Subject: Wall-climbing car for our robotics course

Hello,

We supply teaching kits to technical schools and to firms that build them into their own courses. We want a small robot car, held on by a fan, that drives on walls and ceilings. We expect to take 500 a year.

It will run indoors on clean, dry painted plaster, board and glazed tile, across open joints up to 3 mm wide. It has to climb at 0.15 m/s or more and turn on the spot. Our storage trays allow 150 x 150 mm and 75 mm of height, including the car's own leads. Please keep the car under 220 g. It must also carry 45 g, which is either a small battery pack or the hanging length of a supply lead.

Supply is 12 V at up to 144 W. Our bench supplies and packs end in XT60 sockets, with contacts 7.2 mm apart. The course software runs on a Nano-format Wi-Fi controller, 43.2 x 17.8 mm, with two rows of 15 pins at 2.54 mm pitch and 15.24 mm between rows. It must lift out by hand. Its USB-C port is in the middle of one short end and must take a full-size plug, 12.35 x 6.5 mm, with the controller in place.

Students put the car together in class with screwdrivers and small spanners. They do no soldering. They will also take it apart again, and whatever works loose must be easy to tighten.

We can pay about 120 dollars a kit, with any tooling spread over three years. How and where the pieces are made is up to you.

Regards,
Course equipment purchasing

The designer's answer:

## What it takes to stay on the wall

At the limits of the brief the car weighs 220 + 45 = 265 g, or 2.6 N. On a clean wall I plan on a rubber friction of 0.7, so the tyres need 2.6 / 0.7 = 3.7 N of pressing force. I aim for 4 N. On a ceiling the same 4 N also carries the weight.

The weight tries to peel the upper wheels off. Even with all the mass 40 mm from the wall, that is 2.6 x 40 = 104 N mm. With the fan midway between axles 86.4 mm apart, 4 N gives 4 x 43.2 = 173 N mm against it.

## Main choices

| Question | Chosen | Alternative | Why it loses |
|---|---|---|---|
| How the fan holds | Open gap under a ducted fan | Skirt and suction chamber | 4 N needs only 0.6 kPa under a 92 mm circle, but the skirt rubs in every turn, leaks at joints and takes load off the tyres |
| Drive | Four driven wheels | Two driven, two idle | Half the press drives: 2.6 / 2 = a friction of 1.3 |
| Frame | The circuit board itself | Moulded chassis under a board | An 83 x 113 x 2 mm ABS plate adds up to 20 g and needs the largest mould of the kit |

The cost aim also speaks for the board as frame: it is needed anyway.

## A fan 5 mm from the wall

I buy the 40 mm ducted fan whole, assembled and balanced, because its rotor works at 45,000 rpm. Its bell mouth is 56 mm across and stands 5 mm from the wall. It lies under the board, whose underside is 10.4 mm from the wall.

The estimated flow is 0.034 m³/s through about 1,010 mm² between bore and hub. The jet alone presses with 1.2 x 0.034² / 0.00101 = 1.4 N. Suction under mouth and board has to give the rest. I estimate 4 to 5 N in all before the finger guards take their share, still to be tested.

## Wheels that steer by skidding

The wheels are 34 mm in diameter, on 12 V gearmotors of 100 rpm: π x 0.034 x 100 / 60 = 0.178 m/s. There is no steering joint. The track is 115.2 mm.

| Case | Torque per wheel | Motor gives |
|---|---|---|
| Climbing with 265 g | 2.6 N x 17 mm / 4 = 11 mN m | 40 rated |
| Turning on the floor, fan at 5 N, friction 1 | 1.9 N x 43.2 / 57.6 x 17 mm = 24 mN m | 40 rated |
| Stall | – | 160 |

The wheel hangs on the gearbox shaft, its middle 7.3 mm from the gearbox face. That puts 1.9 x 7.3 = 14 N mm on the shaft, and the side force of a skid adds up to 1.9 x 17 = 32 N mm. With a section modulus of about 2 mm³ at its flat, the 3 mm shaft carries the 46 N mm at 23 MPa, so I add no outer bearing.

## Clamping motors and gripping shafts

Each motor lies on the board under a bracket with two M2 screws. The cans vary from 9.85 to 10 mm in height. The bracket's roof therefore works as a leaf spring, with two crush pips at mid-span that reach the thinnest can. A shoulder takes the inward push of the wheel.

The hub drives through the full flat of the D-shaft. With about 6.7 mm of flat, 1.12 mm to each side, the edge pressure is 3 x 40 / (6.7 x 1.12²) = 14 MPa at rated torque. Two crush ribs press the shaft onto that flat, so the wheel pushes on without a screw.

## Getting the fan through its own frame

The bell mouth is wider than the board's 43.2 mm opening, so the fan rises from below and its two ears pass through notches. A support stands beside each ear. A tenon keeps it from swivelling, and one M3 screw from above holds it. The nut is reached in the 4.3 mm between board and bell mouth, so the screw can be tightened with the fan in.

The speed controller stands on edge in two sprung forks. Its seat is 11.5 mm above the board, because its rear end passes over a motor bracket that reaches 11.2 mm.

## What is made, and how

| Piece | Per car | Material | Process | What that asks of the shape |
|---|---|---|---|---|
| Chassis board | 1 | FR4, 1.6 mm | Etched, routed, soldered | Rounded inner corners |
| Motor bracket | 4 | ABS | Injection moulded | 0.6° draft, opens at the feet |
| Wheel hub | 4 | ABS | Injection moulded | Dish and bore open one way |
| Tyre | 4 | Natural rubber | Compression moulded | Parts at mid-tread |
| Fan support | 2 | PETG | Printed | Layers run up the upright |
| Controller fork | 2 | PETG | Printed | Layers run along the prongs |
| Mouth grille | 1 | PETG | Printed | Flat face down, hooks up |
| Fan cage | 1 | PETG | Printed | Roof down, props under the hoops |

At 2,000 a year each, brackets, hubs and tyres carry small moulds without slides. At 500 to 1,000 a year, supports, forks, grille and cage stay printed and need no tool. Motors, fan, speed controller, modules, connectors, screws and safety line are bought.

## Power and leads

The supply enters at an XT60 at the rear left. Copper pours carry it over a 20 A fuse to a second XT60, where the speed controller plugs in. A 2 A fuse guards the branch to the motor bridge and the 5 V converter. Neither the fuses nor the converter are in the model yet. Each bridge channel feeds the two motors of one side: stalled, 2 x 0.3 = 0.6 A of the 1.2 A allowed.

The controller sits on sockets 8.9 mm high, so that a USB-C plug passes over the front left bracket. A slotted lug at the rear takes a cable tie for the supply lead or pack.

## Order of assembly

1. The board arrives soldered, and the motors, fan and speed controller arrive with their leads and connectors.
2. Stretch the tyres on, then push each wheel onto its loose motor.
3. Clamp the motors, and plug them in.
4. Bolt on forks and supports, raise the fan, set the cage over its motor, screw the ears and snap the grille on the mouth.
5. Snap in the speed controller, join its leads and plug in both modules.

All screws get a thread locker that is safe on plastics. To pull a wheel off, hold the gearbox.

## Verdict on each target

- **Holding on walls and ceilings: to be tested.** At 4 N the 197 g car needs a friction of 0.48, and 0.59 with 45 g. A dusty wall will drop it, and so will an empty pack or a pulled plug. Off the floor it therefore hangs on a safety line: 3 m of 1 mm polyester cord from the box, knotted into the rear lug beside the cable tie. It runs over a hook that the school puts up above the course, and a student keeps it short. On a ceiling the hook sits in the middle of the course. There the car drops as far as it is from the hook, so it must stay near enough to swing above all heads. The cage's hood keeps it off the spinning fan motor. The line adds up to 3 g to the load, and its hold on the car has to be tested in a fall.
- **3 mm joints: met.** A wheel sinks less than 0.1 mm, and the grille under the mouth clears by 3.8 mm.
- **Speed: met at the full 12 V.** On a straight motor curve, 0.178 x (1 - 11 / 160) = 0.166 m/s climbing. A pack under 10.9 V or a motor a tenth slow misses the 0.15 asked, so a faster gearmotor has to be chosen.
- **Turning on the spot: met on the floor,** with 24 of 40 mN m. On a wall it is to be tested, since skidding tyres spend the friction that holds the weight.
- **Size: met.** 122.2 mm wide, and about 128 long and 66 high over the lead loops.
- **Mass: met,** 197 g, of which grille and cage take 5 g.
- **45 g load: to be tested** with the holding force.
- **144 W: to be tested with the throttle capped.** At 45,000 rpm the fan takes 90 W at the shaft and an estimated 17 W of motor loss. Stalled drives add 14 W and the controller 1 W, about 122 W before the speed controller's own loss. At full throttle the fan would get 12 V instead of 9.5, and its draw grows about as the cube: 107 x (12 / 9.5)³ = 216 W, which would make 216 + 14 + 1 = 231 W with stalled drives. The controller's program therefore caps the throttle at 9.5 / 12 = 79%, and any program that the students write must keep the cap. That leaves 144 - 122 = 22 W for the speed controller's loss; the draw has to be measured with both finger guards on.
- **XT60 and controller fit: met. USB plug with the controller in place: to be tested.** Contacts 7.2 mm apart and two rows of 15 pins, 15.24 mm apart, match yours. The USB plug clears the bracket by only 0.2 mm (if it rubs, the socket strips must be taller), and its cable must turn up within 31 mm, before the wheel. To lift the controller out, push aside the fan leads that overhang its right end.
- **Assembly without soldering: met. Retightening: met except at the motor brackets,** whose clamp the screws can't restore once it has relaxed. The rear ear's screw is reached only with the speed controller lifted out, and leads must be pushed aside to reach the forks' inner screws. Refitting is to be tested: crush ribs and pips flatten the first time, so spare hubs and brackets may be needed.
- **500 a year at 120 dollars: not costed.** The board as frame, the small moulds and the printed supports serve it, but a priced parts list, with tooling over 1,500 kits, has to show it.

An open rotor can cut a finger, and the spinning motor can catch hair. A grille therefore hooks over the lip of the mouth, and a cage under the heads of the ear screws covers the outlet with two hoops and the motor with a hood. Their gaps are at most 4 mm wide, too fine for a fingertip. Only the fan leads' way out is 7 mm wide, and the leads and a vane lie across it. Hair still passes the gaps, and the mouth draws it in, so long hair must be tied back. The grille's rings are thin: at 50 MPa, with a section modulus of 0.19 mm³ and 26 mm between spokes, the outer one bears 50 x 0.19 x 8 / 26 = 3 N, and the inner one 4 N. A firm finger may break through, so before release the grille needs eight spokes and rings 2 mm deep, not in the model yet: 50 x 0.53 x 8 / 11.7 = 18 N. Its push then has to be tested with the fan off. The cage covers about a fifth of the outlet and the hood stands close round the motor, so the pressing force and the motor's temperature have to be tested with both guards in place and the throttle capped.

Trade-offs, some still open:

- The car has no stop button. Pulling the supply plug cuts all drives. Whether your supplies have a switch within reach is still to be asked; if not, the lead needs one.
- A 500 mAh pack lasts 0.5 Ah / 12 A = 2.5 minutes at full power.
- There is no suspension, so an uneven wall can unload a wheel.
- A stall puts about 57 MPa on the edge of the hub's flat, which can mark the ABS, as it yields at about 45. The hub needs a stronger plastic, such as acetal.
- The bracket's clamp will relax as the ABS creeps, and once its feet meet the board the screws can't restore it. Its hold after ageing has to be measured before release; if it is too weak, the feet must stand further clear of the board, so that the screws can take up the slack.
- A hand's sideways push on the fan's cage is still to be tested.

Four tests hold up its release to your classes: the pressing force with both guards on, a finger's push on the grille, the safety line in a fall, and the draw at the capped throttle. The first three protect the students, and with too high a cap the car can overload your supply and fall. Tyre grip on your three surfaces, turning on a wall, motor temperature, the USB plug, refitting, the brackets' hold after ageing and the push on the cage must be tested by then too.

design.py (build123d, millimetres) builds the pieces and their assembly, and ends with product, the parts list, where each made piece names the folder of its shop programs. Its other words: bodies: what moves as one, the first standing still; joins: how the copies of a body hold; joints: a tree, each at 0 in the pose drawn; couples: gears, screws, belts and cables; rolls: how it runs on the floor; cables: drawn only; order: each copy with the way it comes from, and how far; show: about six seconds of the product at work; along: threaded on before the wire is fixed; carries: the load of its use; yearly: how many are made in a year; spec: the ratings, loads, sizes and flows of such a product; drives: what moves each axis; tools: tool points with their payload; tolerances: datums, sizes and fits that matter, by piece. Part 1 of 2:

FILE: design.py
"""Wall-climbing car: a circuit-board chassis, one ducted fan and four geared wheels."""
from math import atan2, cos, degrees, hypot, radians, sin, tan

from build123d import *


# ---- The car
CAR_W, CAR_L, CAR_H = 122.2, 120.4, 64
WHEEL_D, WHEEL_W = 34, 7
AXLE_Y, AXLE_Z = (CAR_L - WHEEL_D) / 2, WHEEL_D / 2
WHEEL_X = (CAR_W - WHEEL_W) / 2
M2, M2_CORE, M2_HOLE, M2_WIDE_HOLE, M3_HOLE = 2, 1.6, 2.2, 2.4, 3.2
M2_NUT_H, M3_NUT_H = 1.6, 2.4
DRAFT, ROOT_R = 0.6, 0.5
SLOPE = tan(radians(DRAFT))

# ---- N20 gearmotor: 12 x 10 face, 3 mm D-shaft, two M1.6 holes 9 apart
N20_W, N20_H, GEARBOX_L, CAN_L, CAN_WALL, CAP_L = 12, 10, 9, 14.2, 0.5, 1
SHAFT_D, SHAFT_FLAT, SHAFT_L = 3, 1, 9.3
PLATE_T, MID_PLATE_Z, FACE_HOLES = 0.7, -5.9, 9
POST_D, POST_AT, PIN_D, PIN_AT = 2.4, (4.2, 3), 0.9, (3, -2)
MODULE, FAST_STAGE, SLOW_STAGE = 0.15, (11, 37), (12, 36)  # two stages of each, 101.8 to 1
TERMINAL_X, TERMINAL_END = 3.5, 26
CAN_GROOVE, CAN_GROOVES, CAN_GROOVE_Z = (5.5, 1, 0.4), 4.6, -15.5  # length, width and depth; spacing; place
CAN_END = -GEARBOX_L - CAN_L

# ---- Chassis board
BOARD_W, BOARD_L, BOARD_T, WAIST_D, FAN_HOLE_D = 83, 113, 1.6, 91.6, 43.2
EAR_SLOT = (54.6, 3)  # the duct comes through the board from below, ears and all
BOARD_EAR_R, BOARD_CORNER_R = 4.2, 1
TIE_LUG_W, TIE_SLOT, TIE_Y = 12, (6, 1.6), 52.4  # a cable tie through the rear lug takes the pull of the tether, or lashes a pack on behind the XT60s; the safety line, not drawn here, is knotted in beside it
DECK = AXLE_Z - N20_H / 2
BELLY = DECK - BOARD_T
PITCH, ROWS, PIN_HOLE, PIN_SQUARE = 2.54, 15.24, 1, 0.64  # 0.1 inch headers, rows 0.6 inch apart
SPACER_H, POST_L, TAIL_L, GRIP, CONTACT_W, CONTACT_H = 2.5, 6, 3, 0.04, 1.4, 7.9
SOCKET_H = 8.9  # tall enough for a full-size USB-C plug, 12.35 x 6.5, to pass over the front left bracket
MODULE_Z = DECK + SOCKET_H + SPACER_H
CONTROLLER_AT, CONTROLLER_PINS, CONTROLLER_SIZE = (0, -36.6), 15, (43.2, 17.8)  # Arduino Nano outline
BRIDGE_AT, BRIDGE_PINS, BRIDGE_SIZE = (-35.4, 0), 8, (18, 20.4)
IO_HEADER_AT, FAN_HEADER_AT, SPARE_HEADER_AT, I2C_AT = (13.9, -48.4), (42.4, 5), (42.4, -5), (1.5, -48)
XT60_X, XT60_Y, XT60_PITCH, XT60_HOLE, XT60_CUP = 17.6, 40.3, 7.2, 4.5, 2  # Amass XT60
XT60_SIZE, XT60_NOSE, XT60_BASE_H, XT60_NOSE_H, XT60_PLUG_H, XT60_SLEEVE_H = (8.1, 15.6), (6.5, 13.8), 8, 7.5, 16, 13
ZH_X, ZH_Y, ZH_PITCH, ZH_SIZE, ZH_MOUTH, ZH_PLUG_W = 33.1, 24.6, 1.5, (5, 6, 3.7), 3.6, 4.5  # JST ZH, side entry

# ---- Motor bracket
BRACKET_L, BRACKET_W, BRACKET_H, BRACKET_EDGE_R = 11.7, 14.4, 11.1, 0.6
BRACKET_HOLES, BRACKET_EAR_R, BRACKET_EAR_T = 18.6, 4, 2.8
NUT_POCKET_AF, NUT_POCKET_DEPTH = 4.15, 1.1
BRACKET_DRAW, BRACKET_PLAY, CHANNEL_R = 0.1, 0.2, 1.6  # the roof meets the can before the feet meet the board, and the screws draw them down
ROOF_PAD = (9, 1.6, 0.15)  # length, width and height: the roof bears on the can at mid-span only, as a leaf spring
CRUSH_PIP, PIP_PITCH = (0.5, 0.2, 0.25), 5  # root, tip and height: two pips on the pad reach the thinnest can, and flatten on a thicker one
SHOULDER_T, NIB = 0.8, (3.4, 0.6, 0.35)  # the wall that the gearbox butts on; two nibs that lie loosely in the can's grooves
BRACKET_X = BOARD_W / 2 - BOARD_EAR_R
GEARBOX_X = BRACKET_X + BRACKET_EAR_R + GEARBOX_L

# ---- Wheel
RIM_D, RIM_T, RIM_W, RIDGE_H, RIDGE_W = 28, 2, 6.6, 0.8, 2
BOSS_D, BOSS_OUT, BORE_PLAY, HUB_EDGE_R = 7.6, 1.7, 0.03, 0.5
GRIP_RIB_D, GRIP_RIB_L, GRIP_RIB_RAMP, GRIP_RIB_ANGLE, RIB_CRUSH = 0.4, 2.6, 0.5, 45, 0.1  # the shaft flattens two crush ribs at the bore's closed end, which press it onto the full flat
BORE_BAND = 0.035  # either way on the bore, ribs and flat, which one ground pin forms: the ribs then grip any shaft from 2.95 to 3
BOSS_SLIT, BOSS_SLIT_L = 0.8, 4.5  # wide enough for a blade of mould steel
SPOKES, SPOKE_W, SPOKE_T, WINDOW_R = 5, 3, 2.2, 1
RIBS, GROOVE_W, GROOVE_DEPTH, CROWN, SHOULDER_R, SEAM_W = 72, 0.5, 0.45, 0.25, 0.9, 0.3
TYRE_STRETCH = 1  # the tyre's bore is moulded 3.6% under its rim, and its tread is drawn as fitted

# ---- The fan is one bought unit: duct, motor, adapter, rotor and spinner, assembled and balanced on its own bearings
# ---- Fan duct; its own z = 0 is the foot of the vanes
DUCT_D, DUCT_BORE, DUCT_Z, DUCT_ABOVE = 42.6, 40, 27, 8
DUCT_BELOW, LIP_D, LIP_R, LIP_T = 22, 56, 5, 1.1  # a bell mouth under the board, 5 from the wall
VANES, VANE_T, VANE_ANGLE = 7, 0.8, 24
SEAT_D, SEAT_H, SEAT_WALL, SEAT_RECESS, SEAT_FLOOR, SEAT_HOLE = 18.6, 10, 0.95, 0.5, 1.3, 8
DUCT_EAR_R, DUCT_EAR_H, DUCT_EAR_T, DUCT_EAR_HOLE_R = 26.2, 9, 2.4, 23.8

# ---- Fan motor, size 1413; its own z = 0 is its foot
FAN_MOTOR_Z = DUCT_Z + SEAT_H - SEAT_RECESS
FOOT_D, FOOT_H, FOOT_CIRCLE = 16, 3.8, 12  # four M2 on a 12 circle
VENT_R, VENT_W, VENT_ARC, VENTS = 6.1, 2.4, 24, (0, 90, 270)  # cooling air passes seat and foot, and leaves by the bell's windows
BELL_D, BELL_Z, BELL_TOP, BELL_CAP, COLLAR_D, COLLAR_H = 18.4, 4.4, 20.5, 1.2, 6.4, 3.8
BELL_WALL, AIR_GAP, MAGNET_SPACE = 1.2, 0.4, 2.4  # the bell's steel wall is the return path of its N42SH magnets
STATOR_D, STATOR_L, STATOR_Z, TUBE_D, SLOTS, POLES = 14, 13, 5, 7, 9, 6
YOKE_D, TOOTH_W, COIL = 8.8, 1.7, (3.2, 1.8)  # a stack of insulated 0.2 mm laminations; each coil's width and depth
FAN_SHAFT_D, FAN_SHAFT_FLAT, FAN_SHAFT_OUT, FAN_SHAFT_L = 3, 1.2, 12, 36.5
BEARING_D, BEARING_W, BEARING_SPLIT, CLIP_T = 6, 2.5, 4.4, 0.5  # MR63
LEAD_ANGLE, LEAD_Z, LEAD_D, LEAD_ROOT, LEAD_SLEEVE_END = 173, 2.4, 1.8, 6.5, 14.6
LEAD_SLEEVE = (3 * LEAD_D + 0.9, LEAD_D + 0.7)

# ---- Rotor, adapter and spinner, under the vanes
ROTOR_Z, ROTOR_D, ROTOR_HUB_D, ROTOR_H, ROTOR_WALL, ROTOR_WEB, ROTOR_BOSS_D, ROTOR_BOSS_H = 16, 39.2, 17.8, 10, 1.4, 1.5, 8.4, 5
BLADES, BLADE_CAMBER, BLADE_TAIL, DOG_H = 8, 0.4, 0.25, 1.5
BLADE_ROWS = [(7.9, 4.6, 8.4, 1.2), (14, 8, 7, 0.9), (20.4, 10.4, 6.4, 0.7)]  # radius, width, rise, greatest thickness
ADAPTER_D, ADAPTER_L, ADAPTER_PILOT_D, NECK_D, NECK_L, SET_SCREW_Z, SET_SCREW_L = 7.6, 15, 2.9, 5.6, 3.5, 8, 2.5
ADAPTER_FLATS, FLAT_L = 5.6, 2
ADAPTER_Z = ROTOR_Z + ROTOR_BOSS_H
ADAPTER_BORE = ADAPTER_Z + ADAPTER_L - (FAN_MOTOR_Z - FAN_SHAFT_OUT)
ADAPTER_DRILLED, SPIGOT_DRILLED, SPIGOT_TAPPED = ADAPTER_BORE + 0.7, 6, 4.8
SPIGOT_D, SPIGOT_L, SPIGOT_TIGHT, LEAD_IN, MOUTH = 5, 6, 0.02, 0.3, 0.15
SPINNER_D, SPINNER_L, SPINNER_R, SPINNER_WALL, SPINNER_BORE_D, SPINNER_BORE = 17.6, 5, 3, 1, 4.2, 2
SPINNER_PILOT = SPIGOT_L - ROTOR_BOSS_H  # the spinner bottoms on the spigot, so that its screw clamps metal on metal

# ---- Printed supports
FOOT_T, NUT_TRAP = 1.6, (5.8, 3.4)  # a window over the fork's foot keeps an M3 nut from turning
UPRIGHT_T, UPRIGHT_IN, UPRIGHT_LEAD_IN, EAR_SCREW_L = 2, 21.6, 0.8, 8
BUTTRESS_W, BUTTRESS_TOE, BUTTRESS_H, UPRIGHT_SCREW = 5.6, 7.4, 11, (10.5, -24.4)
UPRIGHT_FOOT_T, UPRIGHT_FOOT_END = 3.6, 13.5  # the foot is stout round its screw, an M3 x 8, to bear a sideways push on the fan
TENON_X, TENON, TENON_PLAY = 17.5, (5, 2.4, 1.4), 0.2  # under the foot's far end, in a slot of the board: it keeps the support from swivelling
TENON_AT = (TENON_X, -UPRIGHT_IN - TENON[1] / 2)
LEDGE, LEDGE_GAP, UPPER_LEDGE_W = 1, 4.1, 3.6  # no socket has room beside the duct, so two ledges keep the ear's nut from turning
ESC_W, FORK_GAP, PAD_GAP, PAD_Z = 9, 10.5, 7.4, (28, 30)  # the prongs, drawn unsprung, press on the sleeve by a pad each, and take a controller 8 to 10 thick
FORK_X, FORK_Y, FORK_H, FORK_SEAT, SEAT_POST_W, CRADLE = 32.5, 16.2, 37.5, 11.5, 8.4, (5.4, 0.9, 2)  # the cradle's floor, run and rise
PRONG_TIP, PRONG_ROOT, PRONG_Z, PRONG_LEAN = (2.2, 5), (2.7, 7.5), 6, 1  # thickness and depth; the root is made stouter than the tip, to bear a hand
FORK_REACH, FORK_HOLE_Y, TOE, TOE_CHAMFER, BARB_GAP, BARB_Z = 11.2, 1, 3.3, 1.8, 6, 34.4

# ---- Finger guards, printed; no gap is wider than 4, but for the way out of the fan's leads
GRILLE_T, GRILLE_RINGS, GRILLE_HUB_R = 1.2, [(18.4, 17.6), (13.6, 12.8)], 8.8  # each ring's outer and inner radius
GRILLE_SPOKES, GRILLE_SPOKE_W, GRILLE_SPOKE_RISE = 4, 2.4, 2  # the spokes rise into the mouth, to bear a finger's push; the rings between them bear only 3 to 4 N each, still to be tested
HOOK_T, HOOK_PLAY, HOOK_CATCH = 1.3, 0.1, 0.6
HOOD_R, HOOD_WALL, HOOD_FOOT, HOOD_ROOF_T, HOOD_WINDOW = 11.4, 0.8, 1.6, 1.2, (8.4, 3.6)  # the windows' radius and width
CAGE_HOOPS, CAGE_HOOP_TOP, CAGE_SPOKES, CAGE_SPOKE_W, CAGE_TAB_T = [(15.3, 16.1, 0.8), (20.1, 21.1, 0)], 2.4, 8, 1, 1.2  # each hoop's radii and foot, which clears the vanes
LEAD_GATE = (7, 5.6)  # width and height of the way out of the fan's leads

# ---- Speed controller, on edge in the forks; its own origin is on its lower edge, in the middle of its thickness
ESC_Z, ESC_H, ESC_SHOULDER, SLEEVE_T, ESC_BOARD_T, ESC_BOARD_Y = DECK + FORK_SEAT, 24, 4, 0.4, 1.6, (-16, 33)
ESC_BOARD_X = 0.5  # board, chips and heat plate together lie in the middle of the sleeve
# Sections of its heat-shrink sleeve: y; left and right at the widest; bottom and top; left and right of the top edge; how far the shoulders fall
ESC_BODY = (-ESC_W / 2, ESC_W / 2, 0, ESC_H, -2.6, 2.6, ESC_SHOULDER)
ESC_FRONT = [(-26, -1.8, 6.2, 1.4, 20.6, 0, 5, 4), (-22.5, -3.2, 5.6, 0.7, 22.2, -1.4, 3.8, 4), (-19, *ESC_BODY)]
ESC_STEP = [(ESC_BOARD_Y[1], *ESC_BODY), (35, -4.9, 5, 0.1, 22.6, -2.8, 2, 5)]  # it shrinks down behind the board's end
ESC_REAR = [ESC_STEP[-1], (38.5, -5.6, 5.8, 0.3, 22.8, -3.6, 1.4, 10), (42, -6.4, 6.6, 0.6, 23.4, -4.2, 0.8, 14), (48, -7, 3.6, 1.2, 24, -5, -0.4, 13)]
POWER_D, PHASE_D, SIGNAL_D, MOTOR_LEAD_D = 3.2, 2.7, 1.1, 0.9
BULLET_D, BULLET_L, BULLET_CORE, BULLET_SEAM, DUPONT_H = 4.6, 28, (8, 22), 18.5, 14

UP = (Align.CENTER, Align.CENTER, Align.MIN)
DOWN = (Align.CENTER, Align.CENTER, Align.MAX)
CORNERS = {"front left": (-1, -1), "front right": (1, -1), "rear left": (-1, 1), "rear right": (1, 1)}


def row(at, count, along_x):
    """The pin centres of a header."""
    steps = [(k - (count - 1) / 2) * PITCH for k in range(count)]
    return [(at[0] + s, at[1]) if along_x else (at[0], at[1] + s) for s in steps]


CONTROLLER_ROWS = [(CONTROLLER_AT[0], CONTROLLER_AT[1] + s * ROWS / 2) for s in (-1, 1)]
BRIDGE_ROWS = [(BRIDGE_AT[0] + s * ROWS / 2, BRIDGE_AT[1]) for s in (-1, 1)]
BRACKET_SCREWS = [(sx * BRACKET_X, sy * AXLE_Y + s * BRACKET_HOLES / 2) for sx, sy in CORNERS.values() for s in (-1, 1)]
UPRIGHT_SCREWS = [(s * UPRIGHT_SCREW[0], s * UPRIGHT_SCREW[1]) for s in (1, -1)]
TENON_SLOTS = [(s * TENON_AT[0], s * TENON_AT[1]) for s in (1, -1)]
TENON_SLOT = (TENON[0] + TENON[1] + TENON_PLAY, TENON[1] + TENON_PLAY)
FORK_TOE_SCREWS = [(FORK_X - FORK_REACH, s * FORK_Y + FORK_HOLE_Y) for s in (-1, 1)]
FORK_HEEL_SCREWS = [(FORK_X, s * FORK_Y + FORK_HOLE_Y) for s in (-1, 1)]
HEADER_HOLES = [*(p for at in CONTROLLER_ROWS for p in row(at, CONTROLLER_PINS, True)), *(p for at in BRIDGE_ROWS for p in row(at, BRIDGE_PINS, False)),
                *row(IO_HEADER_AT, 6, True), *row(FAN_HEADER_AT, 3, False), *row(SPARE_HEADER_AT, 3, False)]
XT60_POLES = [(0, -XT60_PITCH / 2), (0, XT60_PITCH / 2)]


# ================================================================ Made pieces

def board_outline():
    """A rectangle with a round waist, four ears, the tie's lug, the fan's notched opening and the slots for its supports."""
    half_l, ear_y = AXLE_Y + BRACKET_W / 2, BOARD_L / 2 - BOARD_EAR_R
    with BuildSketch() as outline:
        Rectangle(BOARD_W, 2 * half_l)
        Circle(WAIST_D / 2)
        with GridLocations(2 * BRACKET_X, 0, 2, 1):
            SlotCenterToCenter(2 * ear_y, 2 * BOARD_EAR_R, rotation=90)
        with Locations((0, BOARD_L / 2)):
            RectangleRounded(TIE_LUG_W, TIE_LUG_W, 2 * BOARD_CORNER_R, align=(Align.CENTER, Align.MAX))
        roots = [v for v in outline.vertices() if abs(abs(v.Y) - half_l) < 0.01 and abs(v.X) < BRACKET_X]
        waist = [v for v in outline.vertices() if abs(hypot(v.X, v.Y) - WAIST_D / 2) < 0.01 and abs(v.Y) > 1]
        fillet(roots + waist, BOARD_CORNER_R)
        Circle(FAN_HOLE_D / 2, mode=Mode.SUBTRACT)
        SlotOverall(*EAR_SLOT, rotation=90, mode=Mode.SUBTRACT)
        with Locations(*TENON_SLOTS):
            SlotOverall(*TENON_SLOT, mode=Mode.SUBTRACT)
        with Locations((0, TIE_Y)):
            SlotOverall(*TIE_SLOT, mode=Mode.SUBTRACT)
    return outline.sketch


def make_chassis_board():
    outline = board_outline()
    with BuildPart() as board:
        extrude(outline, BOARD_T)
        with Locations(*BRACKET_SCREWS):
            Hole(M2_HOLE / 2)
        with Locations(*UPRIGHT_SCREWS, *FORK_TOE_SCREWS, *FORK_HEEL_SCREWS):
            Hole(M3_HOLE / 2)
        with Locations(*HEADER_HOLES):
            Hole(PIN_HOLE / 2)
        with Locations((-XT60_X, XT60_Y), (XT60_X, XT60_Y)), Locations(*XT60_POLES):
            Hole(XT60_HOLE / 2)
    return board.part


def bracket_channel():
    """The seat of the N20 can, 12 x 10."""
    with BuildSketch(Plane.YZ) as section:
        Trapezoid(N20_W + BRACKET_PLAY + N20_H * SLOPE, N20_H - BRACKET_DRAW + ROOF_PAD[2], 90 - DRAFT, align=(Align.CENTER, Align.MIN))
        fillet(section.vertices().group_by(Axis.Y)[-1], CHANNEL_R)
    return section.sketch


def make_motor_bracket():
    """Origin between the feet, on the line of the screws; the gearbox butts against the +x end."""
    channel, can_top, pad_x = bracket_channel(), N20_H - BRACKET_DRAW, BRACKET_EAR_R - BRACKET_L + BRACKET_PLAY + ROOF_PAD[0] / 2
    with BuildPart() as bracket:
        with BuildSketch():
            with Locations((BRACKET_EAR_R - BRACKET_L / 2, 0)):
                Rectangle(BRACKET_L, BRACKET_W)
        extrude(amount=BRACKET_H, taper=DRAFT)
        fillet(bracket.edges().group_by(Axis.Z)[-1].filter_by(Axis.X), BRACKET_EDGE_R)
        with BuildSketch():
            SlotCenterToCenter(BRACKET_HOLES, 2 * BRACKET_EAR_R, rotation=90)
        extrude(amount=BRACKET_EAR_T, taper=DRAFT)
        extrude(Pos(BRACKET_EAR_R - SHOULDER_T, 0) * channel, BRACKET_L, dir=(-1, 0, 0), mode=Mode.SUBTRACT)
        # the last of the seat follows the round can, so that the corners of the square gearbox find a shoulder
        with BuildSketch(Plane.YZ):
            with Locations((0, N20_H / 2)):
                Circle(N20_W / 2 + BRACKET_PLAY)
                Rectangle(BRACKET_W, N20_H, align=(Align.CENTER, Align.MAX))
            add(Plane.YZ.to_local_coords(channel), mode=Mode.INTERSECT)
        extrude(amount=BRACKET_L, mode=Mode.SUBTRACT)
        with BuildSketch(Plane.XY.offset(can_top)):
            with Locations((pad_x, 0)):
                Rectangle(*ROOF_PAD[:2])
        extrude(amount=ROOF_PAD[2])
        with Locations((pad_x, 0, can_top)), GridLocations(PIP_PITCH, 0, 2, 1):
            Cone(CRUSH_PIP[1] / 2, CRUSH_PIP[0] / 2, CRUSH_PIP[2], align=DOWN)
        with BuildSketch(Plane.XY.offset(can_top - NIB[2])):
            with Locations((GEARBOX_X + CAN_GROOVE_Z - BRACKET_X, 0)), GridLocations(0, CAN_GROOVES, 1, 2):
                SlotOverall(*NIB[:2])
        extrude(amount=NIB[2] + ROOF_PAD[2])
        with BuildSketch(Plane.XY.offset(BRACKET_EAR_T)):
            with GridLocations(0, BRACKET_HOLES, 1, 2):
                RegularPolygon(NUT_POCKET_AF / 2, 6, major_radius=False)
        extrude(amount=-NUT_POCKET_DEPTH, mode=Mode.SUBTRACT)
        with GridLocations(0, BRACKET_HOLES, 1, 2):
            Hole(M2_HOLE / 2)
    return bracket.part


def rim_line():
    """Radius and height of the tyre's seat, from the inner face to the outer."""
    r, w = RIM_D / 2, RIM_W / 2
    half = [(r - w * SLOPE, w), (r, RIDGE_W / 2 + 0.3), (r + RIDGE_H, RIDGE_W / 2 - 0.3)]
    return [(x, -z) for x, z in half] + half[::-1]


def make_wheel_hub():
    """Origin in the wheel's middle plane; +z is outboard."""
    face, inner, boss_end = RIM_W / 2, RIM_D / 2 - RIM_T, -WHEEL_W / 2 - BOSS_OUT
    bore_end, spoke_z = GEARBOX_X + SHAFT_L - WHEEL_X, RIM_W / 2 - SPOKE_T
    with BuildPart() as hub:
        with BuildSketch(Plane.XZ) as section:
            Polygon(*rim_line(), (0, face), (0, boss_end), (BOSS_D / 2 - 0.1, boss_end), (BOSS_D / 2, spoke_z), (inner, spoke_z), (inner + 0.1, -face), align=None)
            fillet([v for v in section.vertices() if abs(v.Y - spoke_z) < 0.01 and v.X < inner + 0.01], ROOT_R)
            fillet([v for v in section.vertices() if v.Y < 0.01 - face and 0 < v.X < inner + 1], HUB_EDGE_R)
        revolve(axis=Axis.Z)
        with BuildSketch(Plane.XY.offset(spoke_z)) as windows:
            Circle(inner - ROOT_R - 0.1)
            Circle(BOSS_D / 2 + ROOT_R + 0.1, mode=Mode.SUBTRACT)
            with PolarLocations(inner / 2, SPOKES):
                Rectangle(inner, SPOKE_W, mode=Mode.SUBTRACT)
            fillet(windows.vertices(), WINDOW_R)
        extrude(amount=SPOKE_T, mode=Mode.SUBTRACT)
        # D-bore for the N20 shaft, 3 with 2.5 over the flat, pushed on until the shaft bottoms; the whole flat carries the torque
        with BuildSketch(Plane.XY.offset(boss_end)):
            Circle(SHAFT_D / 2 + BORE_PLAY)
            with Locations((0, SHAFT_FLAT)):
                Rectangle(SHAFT_D, SHAFT_D, align=(Align.CENTER, Align.MIN), mode=Mode.SUBTRACT)
        extrude(amount=bore_end - boss_end, mode=Mode.SUBTRACT)
        with Locations((0, 0, bore_end - GRIP_RIB_L)):
            with PolarLocations(SHAFT_D / 2 - RIB_CRUSH + GRIP_RIB_D / 2, 2, start_angle=270 - GRIP_RIB_ANGLE, angular_range=4 * GRIP_RIB_ANGLE):
                Cylinder(GRIP_RIB_D / 2, GRIP_RIB_L, align=UP)
                Cone(0, GRIP_RIB_D / 2, GRIP_RIB_RAMP, align=DOWN)
        with Locations((0, 0, boss_end)):
            Cone(SHAFT_D / 2 + LEAD_IN, SHAFT_FLAT - 0.2, 1, align=UP, mode=Mode.SUBTRACT)
        # the slit lets the boss spring
        with BuildSketch(Plane.XZ):
            with Locations((0, boss_end)):
                Trapezoid(BOSS_SLIT + 0.1, BOSS_SLIT_L, 90 - DRAFT, align=(Align.CENTER, Align.MIN))
        extrude(amount=BOSS_D, mode=Mode.SUBTRACT)
    return hub.part


def make_tyre():
    r, w, seat = WHEEL_D / 2, WHEEL_W / 2, [(x - TYRE_STRETCH / 2, z) for x, z in rim_line()]
    with BuildPart() as tyre:
        with BuildSketch(Plane.XZ) as section:
            with BuildLine():
                Polyline((r - CROWN, -w), (seat[0][0], -w), *seat, (seat[0][0], w), (r - CROWN, w))
                ThreePointArc((r - CROWN, w), (r, 0), (r - CROWN, -w))
            make_face()
            fillet(section.vertices().group_by(Axis.X)[-1], SHOULDER_R)
        revolve(axis=Axis.Z)
        # the grooves stop at a seam round the middle of the tread
        with BuildSketch(Plane.XY.offset(SEAM_W / 2), Plane.XY.offset(-SEAM_W / 2 - w)):
            with PolarLocations(r, RIBS, start_angle=180 / RIBS):
                Rectangle(2 * GROOVE_DEPTH, GROOVE_W)
        extrude(amount=w, mode=Mode.SUBTRACT)
    return tyre.part


def make_fan_support():
    """An upright beside the duct's front ear, on a foot with a tenon; its screw is driven from above, with the fan in place. Origin on the board, on the fan's axis."""
    x0, x1, screw, toe = DUCT_EAR_T / 2, DUCT_EAR_T / 2 + UPRIGHT_T, DUCT_Z - DECK, TENON_X + TENON[0] / 2
    top, under, over, out = screw + DUCT_EAR_H / 2, screw - LEDGE_GAP / 2, screw + LEDGE_GAP / 2, UPRIGHT_IN + BUTTRESS_W
    with BuildPart() as support:
        with BuildSketch(Plane.XZ.offset(UPRIGHT_IN)) as side:
            Polygon((x0, 0), (toe, 0), (toe, FOOT_T), (TENON_X, FOOT_T), (UPRIGHT_FOOT_END, UPRIGHT_FOOT_T), (BUTTRESS_TOE, UPRIGHT_FOOT_T),
                    (x1 + 2 * LEDGE, BUTTRESS_H), (x1 + LEDGE, under), (x1, under), (x1, top), (x0, top), align=None)
            chamfer(side.vertices().group_by(Axis.Y)[0].sort_by(Axis.X)[0], UPRIGHT_LEAD_IN)  # leads the ear in from below
        extrude(amount=BUTTRESS_W)
        with Locations(TENON_AT):
            Box(*TENON, align=DOWN)
        chamfer(support.edges().group_by(Axis.Z)[0], LEAD_IN)
        with BuildSketch(Plane.XZ.offset(UPRIGHT_IN)):
            Polygon((x1, over), (x1 + LEDGE, over), (x1 + LEDGE, over + LEDGE / 2), (x1, over + 1.5 * LEDGE), align=None)
        extrude(amount=UPPER_LEDGE_W)
        with BuildSketch(Plane.YZ):
            Polygon((-out, BUTTRESS_H), (-DUCT_EAR_R, top), (-out, top), align=None)
        extrude(amount=BUTTRESS_TOE, mode=Mode.SUBTRACT)
        with Locations(UPRIGHT_SCREW):
            Cylinder(M3_HOLE / 2, UPRIGHT_FOOT_T, align=UP, mode=Mode.SUBTRACT)
        with Locations(Plane.YZ), Locations((-DUCT_EAR_HOLE_R, screw)):
            Hole(M2_WIDE_HOLE / 2)
    return support.part


def make_controller_fork():
    """Two barbed prongs beside a post with a cradle; the window in the post takes a nut. Origin on the board, under the middle of the prongs' tips."""
    gap, pad, barb, post, face = FORK_GAP / 2, PAD_GAP / 2, BARB_GAP / 2, SEAT_POST_W / 2, -PRONG_TIP[1] / 2
    out, back, tip, (floor, run, rise) = gap + PRONG_ROOT[0], face + PRONG_ROOT[1], gap - PRONG_LEAN, CRADLE
    prong = [(out, 0), (out, PRONG_Z), (tip + PRONG_TIP[0], FORK_H), (tip, FORK_H), (barb, BARB_Z + 0.8), (barb, BARB_Z), (tip, BARB_Z - 1.6),
             (tip, PAD_Z[1] + 1.6), (pad, PAD_Z[1]), (pad, PAD_Z[0]), (tip + PRONG_LEAN / 3, PAD_Z[0] - 2), (gap, PRONG_Z)]
    seat = [(post, PRONG_Z), (post, FORK_SEAT + rise), (floor / 2 + run, FORK_SEAT + rise), (floor / 2, FORK_SEAT)]
    with BuildPart() as fork:
        with BuildSketch(Plane.XZ.offset(-back)) as side:
            Polygon(*prong, *seat, *[(-x, z) for x, z in (prong + seat)[::-1]], align=None)
            fillet([v for v in side.vertices() if abs(v.Y - PRONG_Z) < 0.01 and abs(v.X) < out - 1], ROOT_R)
            with Locations((0, FOOT_T)):
                Rectangle(*NUT_TRAP, align=(Align.CENTER, Align.MIN), mode=Mode.SUBTRACT)
        extrude(amount=PRONG_ROOT[1])
        with BuildSketch(Plane.YZ):
            Polygon((back, FORK_SEAT + rise), (back, FORK_H), (face + PRONG_TIP[1], FORK_H), align=None)
        extrude(amount=out, both=True, mode=Mode.SUBTRACT)
        with BuildSketch() as foot:
            with Locations((0, face)):
                Rectangle(FORK_REACH + TOE, PRONG_ROOT[1], align=(Align.MAX, Align.MIN))
            chamfer(foot.vertices().group_by(Axis.X)[0], TOE_CHAMFER)
        extrude(amount=FOOT_T)
        with Locations((0, FORK_HOLE_Y), (-FORK_REACH, FORK_HOLE_Y)):
            Cylinder(M3_HOLE / 2, FOOT_T, align=UP, mode=Mode.SUBTRACT)
    return fork.part


def make_mouth_grille():
    """Rings on spokes that hook over the lip of the bell mouth. Origin on the lip's face, on the fan's axis."""
    arm, catch, over, throat = LIP_D / 2 + HOOK_PLAY, LIP_D / 2 - HOOK_CATCH, LIP_T + HOOK_PLAY, DUCT_BORE / 2
    with BuildPart() as grille:
        with BuildSketch(Plane.XZ):
            Polygon((0, -GRILLE_T), (arm + HOOK_T, -GRILLE_T), (arm + HOOK_T, over + 1.2), (arm + 0.3, over + 1.2), (catch, over + 0.3), (catch, over), (arm, over),
                    (arm, 0), (throat + 1.2, 0), (throat, GRILLE_SPOKE_RISE), (0, GRILLE_SPOKE_RISE), align=None)
        spoke = extrude(amount=GRILLE_SPOKE_W / 2, both=True, mode=Mode.PRIVATE)
        with PolarLocations(0, GRILLE_SPOKES):
            add(spoke)
        with BuildSketch(Plane.XY.offset(-GRILLE_T)):
            for outer, inner in GRILLE_RINGS:
                Circle(outer)
                Circle(inner, mode=Mode.SUBTRACT)
            Circle(GRILLE_HUB_R)
        extrude(amount=GRILLE_T)
    return grille.part


def make_fan_cage():
    """A hood over the motor and two hoops over the outlet; the ear screws hold its two tabs. Origin on the duct's upper rim, on the fan's axis."""
    roof, inner, root, rim = CAR_H - DUCT_Z - DUCT_ABOVE, HOOD_R - HOOD_WALL, HOOD_R - HOOD_WALL / 2, sum(CAGE_HOOPS[-1][:2]) / 2
    side, out, low = DUCT_D / 2 + 0.2, DUCT_EAR_R - 0.3, -DUCT_ABOVE - 2.2
    with BuildPart() as cage:
        with BuildSketch(Plane.XZ):
            Polygon((inner, HOOD_FOOT), (HOOD_R, HOOD_FOOT), (HOOD_R, roof), (0, roof), (0, roof - HOOD_ROOF_T), (inner, roof - HOOD_ROOF_T), align=None)
            for r0, r1, foot in CAGE_HOOPS:
                Polygon((r0, foot), (r1, foot), (r1, CAGE_HOOP_TOP), (r0, CAGE_HOOP_TOP), align=None)
        revolve(axis=Axis.Z)
        with BuildSketch(Plane.XZ):
            Polygon((root, HOOD_FOOT), (rim, 0), (rim, CAGE_HOOP_TOP), (rim - 2, CAGE_HOOP_TOP), (root, CAGE_HOOP_TOP + rim - 2 - root), align=None)
        spoke = extrude(amount=CAGE_SPOKE_W / 2, both=True, mode=Mode.PRIVATE)
        with PolarLocations(0, CAGE_SPOKES, start_angle=LEAD_ANGLE + 180 / CAGE_SPOKES):
            add(spoke)
        with BuildSketch(Plane.YZ.offset(-DUCT_EAR_T / 2)):
            Polygon((-out, low), (-side, low), (-side, 0), (-rim, 0), (-rim, CAGE_HOOP_TOP), (-side - 1.5, CAGE_HOOP_TOP), (-side - 1.5, low + 6), (-out, low + 4.4), align=None)
            with Locations((-DUCT_EAR_HOLE_R, -DUCT_ABOVE)):
                Circle(M2_WIDE_HOLE / 2, mode=Mode.SUBTRACT)
        tab = extrude(amount=-CAGE_TAB_T, mode=Mode.PRIVATE)
        with PolarLocations(0, 2):
            add(tab)
        # the motor's cooling air leaves by the roof
        with BuildSketch(Plane.XY.offset(roof - HOOD_ROOF_T)):
            with PolarLocations(0, 4):
                SlotArc(Edge.make_circle(HOOD_WINDOW[0], start_angle=-27, end_angle=27), HOOD_WINDOW[1])
        extrude(amount=HOOD_ROOF_T, mode=Mode.SUBTRACT)
        # open below, so that the cage can be lowered past the leads
        with PolarLocations(LEAD_ROOT, 1, start_angle=LEAD_ANGLE):
            Box(DUCT_D / 2, *LEAD_GATE, align=(Align.MIN, Align.CENTER, Align.MIN), mode=Mode.SUBTRACT)
    return cage.part


# ================================================================ N20 gearmotor, bought
# z runs along the shaft from the gearbox's face; x lies along the 12 mm side.

PIN_ANGLE = degrees(atan2(PIN_AT[1], PIN_AT[0]))
POSTS = [POST_AT, (-POST_AT[0], -POST_AT[1])]
FIRST_PIN, THIRD_PIN = (-PIN_AT[0], -PIN_AT[1]), PIN_AT


def teeth(count, toward, gap=False):
    """A spur gear's outline, with a tooth (or a gap) pointing at the angle `toward`."""
    r = MODULE * count / 2
    flank = [(r - 1.25 * MODULE, 0.095 if count < 17 else 0.15), (r, 0.105), (r + MODULE, 0.03 if count < 17 else 0.045)]
    flank = flank if count < 17 else flank[::2]
    tooth = [(a, -b) for a, b in flank] + flank[::-1]
    turns = [radians(toward + 360 * (k + gap / 2) / count) for k in range(count)]
    with BuildSketch() as outline:
        Polygon(*[(a * cos(t) - b * sin(t), a * sin(t) + b * cos(t)) for t in turns for a, b in tooth], align=None)
    return outline.sketch


def can_section(inset=0.0):
    with BuildSketch() as section:
        Circle(N20_W / 2 - inset)
        Rectangle(N20_W, N20_H - 2 * inset, mode=Mode.INTERSECT)
    return section.sketch


def make_gearbox_frame():
    with BuildPart() as frame:
        with BuildSketch(Plane.XY.offset(-PLATE_T), Plane.XY.offset(-GEARBOX_L)):
            RectangleRounded(N20_W, N20_H, 0.6)
        extrude(amount=PLATE_T)
        with BuildSketch(Plane.XY.offset(MID_PLATE_Z)):
            RectangleRounded(N20_W, N20_H, 0.6)
            with Locations((FIRST_PIN[0] + 1.5, FIRST_PIN[1] - 1.5)):
                Rectangle(N20_W, N20_H, align=(Align.MAX, Align.MIN), mode=Mode.SUBTRACT)
        extrude(amount=PLATE_T)
        with Locations(*POSTS):
            Cylinder(POST_D / 2, GEARBOX_L, align=DOWN)
        Cylinder(1.95, 0.6, align=UP)
        with Locations((0, 0, -PLATE_T)):
            Cylinder(SHAFT_D / 2 + 0.02, 2, align=UP, mode=Mode.SUBTRACT)
        Hole(0.52)
        with Locations((0, 0, -GEARBOX_L)):
            Cylinder(2, PLATE_T, align=UP, mode=Mode.SUBTRACT)
        with Locations(FIRST_PIN, THIRD_PIN):
            Hole(PIN_D / 2)
        with Locations(*POSTS), PolarLocations(0, 2, angular_range=180):
            Box(1.6, 0.35, 0.4, align=DOWN, mode=Mode.SUBTRACT)
        with GridLocations(FACE_HOLES, 0, 2, 1):
            Cylinder(0.8, PLATE_T, align=DOWN, mode=Mode.SUBTRACT)
    return frame.part


def make_gear_pin():
    with BuildPart() as pin:
        Cylinder(PIN_D / 2, GEARBOX_L, align=DOWN)
    return pin.part


def compound_gear(wheel, wheel_z, pinion, pinion_z, bore):
    with BuildPart() as gear:
        extrude(Pos(0, 0, wheel_z[0]) * wheel, wheel_z[1] - wheel_z[0])
        extrude(Pos(0, 0, pinion_z[0]) * pinion, pinion_z[1] - pinion_z[0])
        Hole(bore / 2 + 0.02)
    return gear.part


def make_first_gear():
    return compound_gear(teeth(FAST_STAGE[1], PIN_ANGLE, True), (-7.4, -6.6), teeth(FAST_STAGE[0], PIN_ANGLE), (-6.6, -4), PIN_D)


def make_second_gear():
    return compound_gear(teeth(FAST_STAGE[1], PIN_ANGLE + 180, True), (-5.1, -4.2), teeth(SLOW_STAGE[0], PIN_ANGLE), (-4.2, -2.6), 1)


def make_third_gear():
    return compound_gear(teeth(SLOW_STAGE[1], PIN_ANGLE + 180, True), (-3.9, -2.8), teeth(SLOW_STAGE[0], PIN_ANGLE + 180), (-2.8, -0.8), PIN_D)


def make_output_shaft():
    wheel = teeth(SLOW_STAGE[1], PIN_ANGLE, True)
    with BuildPart() as shaft:
        with Locations((0, 0, -0.8)):
            Cylinder(SHAFT_D / 2, SHAFT_L + 0.8, align=UP)
        chamfer(shaft.edges().group_by(Axis.Z)[-1], 0.2)
        extrude(Pos(0, 0, -0.8) * wheel, -1.7)
        Cylinder(0.5, -MID_PLATE_Z, align=DOWN)
        with Locations((0, SHAFT_FLAT, 1.2)):
            Box(SHAFT_D, SHAFT_D, SHAFT_L, align=(Align.CENTER, Align.MIN, Align.MIN), mode=Mode.SUBTRACT)
    return shaft.part


def make_motor_can():
    outer, inner = can_section(), can_section(CAN_WALL)
    with BuildPart() as can:
        extrude(Pos(0, 0, CAN_END) * outer, CAN_L)
        extrude(Pos(0, 0, CAN_END) * inner, CAN_L - 0.8, mode=Mode.SUBTRACT)
        with Locations((0, 0, -GEARBOX_L)):
            Cylinder(2, PLATE_T, align=UP)
        Hole(0.52)
        with Locations((0, 0, CAN_END)):
            Box(2, N20_H, 1.3, align=UP, mode=Mode.SUBTRACT)
            Box(N20_W, 2, 1.3, align=UP, mode=Mode.SUBTRACT)
        with BuildSketch(Plane.XZ.offset(N20_H / 2), Plane.XZ.offset(CAN_GROOVE[2] - N20_H / 2)):
            with Locations((0, CAN_GROOVE_Z)), GridLocations(CAN_GROOVES, 0, 2, 1):
                SlotOverall(*CAN_GROOVE[:2], rotation=90)
        extrude(amount=-CAN_GROOVE[2], mode=Mode.SUBTRACT)
    return can.part


def make_motor_magnet():
    with BuildPart() as magnet:
        with BuildSketch(Plane.XY.offset(-20)):
            Circle(N20_W / 2 - CAN_WALL)
            Circle(4.2, mode=Mode.SUBTRACT)
            Rectangle(N20_W, 6, align=(Align.MIN, Align.CENTER), mode=Mode.INTERSECT)
        extrude(amount=9)
    return magnet.part


def make_motor_cap():
    outer, inner = can_section(), can_section(CAN_WALL)
    with BuildPart() as cap:
        with BuildSketch(Plane.XY.offset(CAN_END)):
            Rectangle(2, N20_H)
            Rectangle(N20_W, 2)
            add(outer, mode=Mode.INTERSECT)
            add(inner, mode=Mode.SUBTRACT)
        extrude(amount=1.3)
        extrude(Pos(0, 0, CAN_END) * outer, -CAP_L)
        with Locations((0, 0, CAN_END - CAP_L)):
            Cylinder(2.5, 1.1, align=DOWN)
            with GridLocations(2 * TERMINAL_X, 0, 2, 1):
                Box(0.3, 1.5, CAP_L, align=UP, mode=Mode.SUBTRACT)
        with Locations((0, 0, CAN_END)):
            Cylinder(0.52, 1.6, align=DOWN, mode=Mode.SUBTRACT)
    return cap.part


def make_motor_brush():
    """Solder tag and brush leaf in one strip."""
    with BuildPart() as brush:
        with Locations((TERMINAL_X, 0, -TERMINAL_END)):
            Box(0.3, 1.5, 4.6, align=UP)
            with Locations((0, 0, 0.6)):
                Sphere(0.8)  # solder
        with BuildSketch(Plane.XY.offset(-22.4)):
            Polygon((TERMINAL_X, 0.55), (TERMINAL_X, 0.75), (1.5, 1.4), (-0.6, 1.4), (-0.6, 1.2), (1.5, 1.2), align=None)
        extrude(amount=1)
    return brush.part


def make_armature():
    pinion = teeth(FAST_STAGE[0], PIN_ANGLE + 180)
    with BuildPart() as armature:
        with BuildSketch(Plane.XY.offset(-19)):
            Circle(4)
            Circle(3.4, mode=Mode.SUBTRACT)
            with PolarLocations(4, 3, start_angle=60):
                Rectangle(2, 1.4, mode=Mode.SUBTRACT)
            with PolarLocations(1.8, 3):
                Rectangle(3.6, 1.2)
            Circle(1.2)
        extrude(amount=7)
        with Locations((0, 0, -6.3)):
            Cylinder(0.5, 18.4, align=DOWN)
        extrude(Pos(0, 0, -8.2) * pinion, 1.9)
        with Locations((0, 0, CAN_END + 0.1)):
            Cylinder(1.18, 2.6, align=UP)  # commutator
    return armature.part


def make_armature_winding():
    with BuildPart() as winding:
        with Locations((0, 0, -15.5)), PolarLocations(2.15, 3):
            Box(1.8, 3, 9)
            Box(1.8, 1.2, 7, mode=Mode.SUBTRACT)
    return winding.part


# ================================================================ 40 mm ducted fan with its 1413 outrunner, bought

def vents():
    """The windows between the screws of the motor's foot; its leads take the fourth place."""
    with BuildSketch() as windows:
        with Locations(*[Rot(0, 0, angle) for angle in VENTS]):
            SlotArc(Edge.make_circle(VENT_R, start_angle=-VENT_ARC / 2, end_angle=VENT_ARC / 2), VENT_W)
    return windows.sketch


def make_fan_duct():
    """Bell mouth, shroud, vanes, motor seat and two ears in one moulding. Inside it is drafted both ways from the foot of the vanes."""
    outer, bore, seat, floor = DUCT_D / 2, DUCT_BORE / 2, SEAT_D / 2, SEAT_H - SEAT_RECESS
    lip, back, recess = LIP_D / 2, LIP_T - DUCT_BELOW, FOOT_D / 2 + 0.1
    windows = vents()
    with BuildPart() as duct:
        with BuildSketch(Plane.YZ):
            Trapezoid(VANE_T + 2 * SEAT_H * SLOPE, SEAT_H, 90 - DRAFT, align=(Align.CENTER, Align.MIN))
        vane = extrude(amount=outer, mode=Mode.PRIVATE)
        with PolarLocations(0, VANES, start_angle=VANE_ANGLE):
            add(vane)
        with BuildSketch(Plane.XZ):
            Polygon((seat - 0.5, 0), (bore + 0.5, 0), (bore + 0.5, DUCT_ABOVE - 0.3), (seat - 0.5, SEAT_H - 0.3), align=None)
        revolve(axis=Axis.Z, mode=Mode.INTERSECT)
        with BuildSketch(Plane.XZ) as wall:
            Polygon((bore, 0), (bore + DUCT_BELOW * SLOPE, -DUCT_BELOW), (lip, -DUCT_BELOW), (lip, back), (outer, back + 0.3),
                    (outer, DUCT_ABOVE), (bore + DUCT_ABOVE * SLOPE, DUCT_ABOVE), align=None)
            mouth, throat = wall.vertices().filter_by_position(Axis.Y, -DUCT_BELOW, back + 1).sort_by(Axis.X)[:2]
            fillet(mouth, LIP_R)
            fillet([v for v in wall.vertices() if v.distance_to(throat) < 0.01], LIP_R - LIP_T)
            fillet(wall.vertices().group_by(Axis.X)[-1], ROOT_R)
            Polygon((seat - SEAT_WALL, 0), (seat, 0), (seat - SEAT_H * SLOPE, SEAT_H), (recess + 0.05, SEAT_H), (recess, floor),
                    (0, floor), (0, floor - SEAT_FLOOR), (seat - SEAT_WALL - SEAT_H * SLOPE, floor - SEAT_FLOOR), align=None)
            fillet([v for v in wall.vertices() if abs(v.Y - floor + SEAT_FLOOR) < 0.01 and SEAT_HOLE / 2 < v.X < seat], ROOT_R / 2)
        revolve(axis=Axis.Z)
        with BuildSketch(Plane.YZ):
            with PolarLocations(bore + 0.5, 2):
                Rectangle(DUCT_EAR_R - bore - 0.5, DUCT_EAR_H, align=(Align.MIN, Align.CENTER))
            with PolarLocations(DUCT_EAR_HOLE_R, 2):
                Circle(M2_HOLE / 2, mode=Mode.SUBTRACT)
        extrude(amount=DUCT_EAR_T / 2, both=True)
        with Locations((0, 0, floor)):
            with PolarLocations(FOOT_CIRCLE / 2, 4, start_angle=45):
                Hole(M2_HOLE / 2, SEAT_FLOOR + 0.1)
            Hole(SEAT_HOLE / 2)
        extrude(Pos(0, 0, floor) * windows, -SEAT_FLOOR - 0.1, mode=Mode.SUBTRACT)
    return duct.part


def blade_section(radius, width, rise, thick):
    """A cambered aerofoil of the NACA four-digit form, with a round nose and a thin tail."""
    chord = hypot(width, rise)
    stations = [(1 - cos(radians(a))) / 2 for a in range(0, 181, 20)]
    half = [thick * (1.4845 * u ** 0.5 - 0.63 * u - 1.758 * u ** 2 + 1.4215 * u ** 3 - 0.518 * u ** 4) + BLADE_TAIL / 2 * u for u in stations]
    back, face = ([((u - 0.5) * chord, side * h - 4 * BLADE_CAMBER * u * (1 - u)) for u, h in zip(stations, half)] for side in (-1, 1))
    with BuildSketch(Plane.YZ.offset(radius) * Pos(0, ROTOR_H / 2) * Rot(0, 0, degrees(atan2(rise, width)))) as section:
        with BuildLine():
            Spline(*back[:0:-1], *face)
            Line(face[-1], back[-1])
        make_face()
    return section.sketch


def make_fan_rotor():
    """Turning clockwise as seen from the motor, it lifts the air away from the wall, and drag tightens the spinner's screw."""
    hub, boss, dogs = ROTOR_HUB_D / 2, ROTOR_BOSS_D / 2, ROTOR_BOSS_H + DOG_H
    sections = [blade_section(*r) for r in BLADE_ROWS]
    with BuildPart() as rotor:
        Cylinder(hub, ROTOR_H, align=UP)
        blade = loft(sections, mode=Mode.PRIVATE)
        with PolarLocations(0, BLADES):
            add(blade)
        Cylinder(ROTOR_D / 2, ROTOR_H, align=UP, mode=Mode.INTERSECT)
        with BuildSketch(Plane.XZ) as hollow:
            Polygon((boss, ROTOR_WEB), (hub - ROTOR_WALL, ROTOR_WEB), (hub - ROTOR_WALL + 0.15, ROTOR_H), (0, ROTOR_H), (0, dogs), (boss - 0.1, dogs), align=None)
            fillet(hollow.vertices().group_by(Axis.Y)[0], ROOT_R)
        revolve(axis=Axis.Z, mode=Mode.SUBTRACT)
        with Locations((0, 0, ROTOR_BOSS_H)):
            # a slot leaves two dogs that fit the adapter's flats; the bore is pressed on the spigot
            Box(ROTOR_BOSS_D, ADAPTER_FLATS, DOG_H, align=UP, mode=Mode.SUBTRACT)
            CounterSinkHole((SPIGOT_D - SPIGOT_TIGHT) / 2, SPIGOT_D / 2 + LEAD_IN, ROTOR_BOSS_H, 90)
    return rotor.part


def drill_point(d):
    """The height of a 118 degree drill's cone."""
    return d / 2 / tan(radians(59))


def make_shaft_adapter():
    """Origin on the shoulder that the rotor bears on."""
    spigot, body, neck = SPIGOT_D / 2, ADAPTER_D / 2, NECK_D / 2
    with BuildPart() as adapter:
        with BuildSketch(Plane.XZ):
            Polygon((0, -SPIGOT_L), (spigot, -SPIGOT_L), (spigot, 0), (body, 0), (body, ADAPTER_L - NECK_L - body + neck), (neck, ADAPTER_L - NECK_L),
                    (neck, ADAPTER_L), (0, ADAPTER_L), align=None)
        revolve(axis=Axis.Z)
        rims = adapter.edges().filter_by(GeomType.CIRCLE).sort_by(Axis.Z)
        chamfer([rims[0], rims[-1]], LEAD_IN)
        # the reamed bore for the motor's shaft, and the M2 hole for the spinner's screw
        for mouth, pilot, drilled, size, depth in ((Plane.XY.offset(ADAPTER_L), ADAPTER_PILOT_D, ADAPTER_DRILLED, FAN_SHAFT_D, ADAPTER_BORE),
                                                   (Plane((0, 0, -SPIGOT_L), z_dir=(0, 0, -1)), M2_CORE, SPIGOT_DRILLED, M2, SPIGOT_TAPPED)):
            with Locations(mouth):
                CounterSinkHole(size / 2, size / 2 + MOUTH, depth, 90)
                Hole(pilot / 2, drilled)
                with Locations((0, 0, -drilled)):
                    Cone(0, pilot / 2, drill_point(pilot), align=DOWN, mode=Mode.SUBTRACT)
        with GridLocations(0, ADAPTER_FLATS + ADAPTER_D, 1, 2):
            Box(ADAPTER_D, ADAPTER_D, FLAT_L, align=UP, mode=Mode.SUBTRACT)
        with Locations(Plane.YZ), Locations((0, SET_SCREW_Z)):
            Cylinder(M2 / 2, ADAPTER_D, align=UP, mode=Mode.SUBTRACT)
    return adapter.part


def make_spinner():
    """Aluminium, hollowed from behind. Origin on the face that keeps the rotor on; +z runs to the nose."""
    with BuildPart() as spinner:
        Cylinder(SPINNER_D / 2, SPINNER_L, align=UP)
        fillet(spinner.edges().group_by(Axis.Z)[-1], SPINNER_R)
        with Locations((0, 0, SPINNER_L)):
            CounterBoreHole(M2_HOLE / 2, SPINNER_BORE_D / 2, SPINNER_BORE)
        with BuildSketch(Plane.XZ) as hollow:
            with Locations((ROTOR_BOSS_D / 2, 0)):
                Rectangle((SPINNER_D - ROTOR_BOSS_D) / 2 - SPINNER_WALL, SPINNER_L - SPINNER_WALL, align=Align.MIN)
            fillet(hollow.vertices().group_by(Axis.Y)[-1].sort_by(Axis.X)[-1], SPINNER_R - SPINNER_WALL)
        revolve(axis=Axis.Z, mode=Mode.SUBTRACT)
        Cylinder(SPIGOT_D / 2, SPINNER_PILOT, align=UP, mode=Mode.SUBTRACT)
        chamfer(spinner.edges().group_by(Axis.Z)[0].sort_by(SortBy.RADIUS)[0], LEAD_IN)
    return spinner.part


COLLAR_SCREW = Pos(0, 0, BELL_TOP + COLLAR_H / 2) * Rot(0, 0, -115) * Plane.YZ.location


def make_fan_motor_base():
    top, windows = STATOR_Z + STATOR_L, vents()
    with BuildPart() as base:
        with BuildSketch(Plane.XZ):
            Polygon((BEARING_D / 2, 0), (FOOT_D / 2, 0), (FOOT_D / 2, 1), (BELL_D / 2 - 0.2, FOOT_H - 0.6), (BELL_D / 2 - 0.2, FOOT_H), (TUBE_D / 2, FOOT_H), (TUBE_D / 2, top),
                    (BEARING_D / 2, top), (BEARING_D / 2, top - BEARING_W), (2.5, top - BEARING_W), (2.5, CLIP_T + BEARING_W), (BEARING_D / 2, CLIP_T + BEARING_W), align=None)
        revolve(axis=Axis.Z)
        with PolarLocations(FOOT_CIRCLE / 2, 4, start_angle=45):
            Hole(M2 / 2)
        extrude(windows, FOOT_H, mode=Mode.SUBTRACT)
        with Locations((0, 0, LEAD_Z - LEAD_SLEEVE[1] / 2)), PolarLocations(LEAD_ROOT, 1, start_angle=LEAD_ANGLE):
            Box(4, LEAD_SLEEVE[0], FOOT_H, align=(Align.MIN, Align.CENTER, Align.MIN), mode=Mode.SUBTRACT)
    return base.part


def make_lead_sleeve():
    with BuildPart() as sleeve:
        with BuildSketch(Plane.YZ.offset(LEAD_ROOT)):
            SlotOverall(*LEAD_SLEEVE)
            SlotOverall(3 * LEAD_D + 0.3, LEAD_D + 0.1, mode=Mode.SUBTRACT)
        extrude(amount=LEAD_SLEEVE_END - LEAD_ROOT)
    return sleeve.part


def make_fan_stator():
    with BuildPart() as stator:
        with BuildSketch(Plane.XY.offset(STATOR_Z)):
            Circle(STATOR_D / 2)
            Circle(STATOR_D / 2 - 0.5, mode=Mode.SUBTRACT)
            with PolarLocations(STATOR_D / 2, SLOTS, start_angle=180 / SLOTS):
                Rectangle(2, 1, mode=Mode.SUBTRACT)
            with PolarLocations(5.3, SLOTS):
                Rectangle(2.8, TOOTH_W)
            Circle(YOKE_D / 2)
            Circle(TUBE_D / 2, mode=Mode.SUBTRACT)
        extrude(amount=STATOR_L)
    return stator.part


def make_fan_winding():
    with BuildPart() as winding:
        with BuildSketch(Plane.YZ.offset(YOKE_D / 2 + 0.05)):
            with Locations((0, STATOR_Z + STATOR_L / 2)):
                RectangleRounded(COIL[0], STATOR_L + 1.9, 1.1)
                Rectangle(TOOTH_W, STATOR_L, mode=Mode.SUBTRACT)
        coil = extrude(amount=COIL[1], mode=Mode.PRIVATE)
        with PolarLocations(0, SLOTS):
            add(coil)
    return winding.part


def make_fan_bell():
    r, under = BELL_D / 2, BELL_TOP - BELL_CAP
    with BuildPart() as bell:
        with BuildSketch(Plane.XZ) as section:
            Polygon((r - BELL_WALL, BELL_Z), (r, BELL_Z), (r, BELL_TOP - 0.6), (r - 1, BELL_TOP), (COLLAR_D / 2, BELL_TOP), (COLLAR_D / 2, BELL_TOP + COLLAR_H), (FAN_SHAFT_D / 2, BELL_TOP + COLLAR_H),
                    (FAN_SHAFT_D / 2, STATOR_Z + STATOR_L), (2, STATOR_Z + STATOR_L), (2, under), (r - BELL_WALL, under), align=None)
            chamfer(section.vertices().group_by(Axis.Y)[-1].sort_by(Axis.X)[-1], 0.3)
        revolve(axis=Axis.Z)
        with BuildSketch(Plane.XY.offset(under)):
            with PolarLocations(0, 3, start_angle=-10):
                SlotArc(Edge.make_circle(5.7, start_angle=-27, end_angle=27), 3.6)
        extrude(amount=BELL_CAP, mode=Mode.SUBTRACT)
        with Locations(COLLAR_SCREW):
            Cylinder(1, COLLAR_D, align=UP, mode=Mode.SUBTRACT)
    return bell.part


def make_collar_screw():
    with BuildPart() as screw:
        with Locations((0, 0, FAN_SHAFT_D / 2)):
            Cylinder(1, 1.4, align=UP)
        with BuildSketch(screw.faces().sort_by(Axis.Z)[-1]):
            RegularPolygon(0.45, 6, major_radius=False)
        extrude(amount=-0.8, mode=Mode.SUBTRACT)
    return screw.part


def make_fan_magnets():
    with BuildPart() as magnets:
        with BuildSketch(Plane.XY.offset(STATOR_Z)):
            Circle(BELL_D / 2 - BELL_WALL)
            Circle(STATOR_D / 2 + AIR_GAP, mode=Mode.SUBTRACT)
            with PolarLocations(8, POLES):
                Rectangle(3, MAGNET_SPACE, mode=Mode.SUBTRACT)
        extrude(amount=STATOR_L)
    return magnets.part


def make_fan_shaft():
    """With its flat and the clip under the lower bearing."""
    with BuildPart() as shaft:
        with Locations((0, 0, -FAN_SHAFT_OUT)):
            Cylinder(FAN_SHAFT_D / 2 - 0.005, FAN_SHAFT_L, align=UP)
        chamfer(shaft.edges().filter_by(GeomType.CIRCLE), 0.2)
        Cylinder(2.1, CLIP_T, align=UP)
        with Locations((FAN_SHAFT_FLAT, 0, -FAN_SHAFT_OUT)):
            Box(1, FAN_SHAFT_D, 7, align=(Align.MIN, Align.CENTER, Align.MIN), mode=Mode.SUBTRACT)
    return shaft.part


def ring(outer, inner, height):
    with BuildPart() as part:
        Cylinder(outer / 2, height, align=UP)
        Hole(inner / 2)
    return part.part


def make_bearing_outer_ring():
    return ring(BEARING_D, BEARING_SPLIT + 0.06, BEARING_W)


def make_bearing_inner_ring():
    return ring(BEARING_SPLIT, FAN_SHAFT_D, BEARING_W)


# ================================================================ 40 A speed controller, bought

def sleeve_section(y, left, right, bottom, top, top_left, top_right, fall, inset):
    corners = [(right - 1.8, bottom + inset), (right, bottom + ESC_SHOULDER), (right, top - fall), (top_right, top - inset)]
    others = [(top_left, top - inset), (left, top - fall), (left, bottom + ESC_SHOULDER), (left + 1.8, bottom + inset)]
    with BuildSketch(Plane.XZ.offset(-y)) as section:
        Polygon(*[(x - inset, z) for x, z in corners], *[(x + inset, z) for x, z in others], align=None)
        fillet(section.vertices(), 1.6 - inset)
    return section.sketch

def make_esc_sleeve():
    skins = [[[sleeve_section(*r, inset) for r in rows] for rows in (ESC_FRONT, [ESC_FRONT[-1], ESC_STEP[0]], ESC_STEP, ESC_REAR)] for inset in (0, SLEEVE_T)]
    with BuildPart() as sleeve:
        for skin, mode in zip(skins, (Mode.ADD, Mode.SUBTRACT)):
            for sections in skin:
                loft(sections, mode=mode)
    return sleeve.part


def blocks(*boxes, z=0.0):
    """Components as plain blocks (x, y, length, width, height) that stand on the level z."""
    with BuildPart() as part:
        for x, y, length, width, height in boxes:
            with Locations((x, y, z)):
                Box(length, width, height, align=UP)
    return part.part


def make_esc_board():
    return blocks((0, sum(ESC_BOARD_Y) / 2, ESC_BOARD_T, ESC_BOARD_Y[1] - ESC_BOARD_Y[0], ESC_H - 2 * SLEEVE_T), z=SLEEVE_T)


def make_esc_chips():
    """Twelve transistors on the inner face; controller, gate driver and regulator on the outer"""
    with BuildPart() as chips:
        with BuildSketch(Plane.YZ.offset(-ESC_BOARD_T / 2)):
            with Locations((6, ESC_H / 2)), GridLocations(6.5, 8, 6, 2):
                Rectangle(5, 6)
        extrude(amount=-1)
        with BuildSketch(Plane.YZ.offset(ESC_BOARD_T / 2)):
            with Locations((8, ESC_H / 2)), GridLocations(10, 0, 3, 1):
                Rectangle(7, 7)
        extrude(amount=1.4)
    return chips.part


def make_esc_heat_plate():
    return blocks((-ESC_BOARD_T / 2 - 1.8, 6, 1.6, 40, 16), z=ESC_H / 2 - 8)
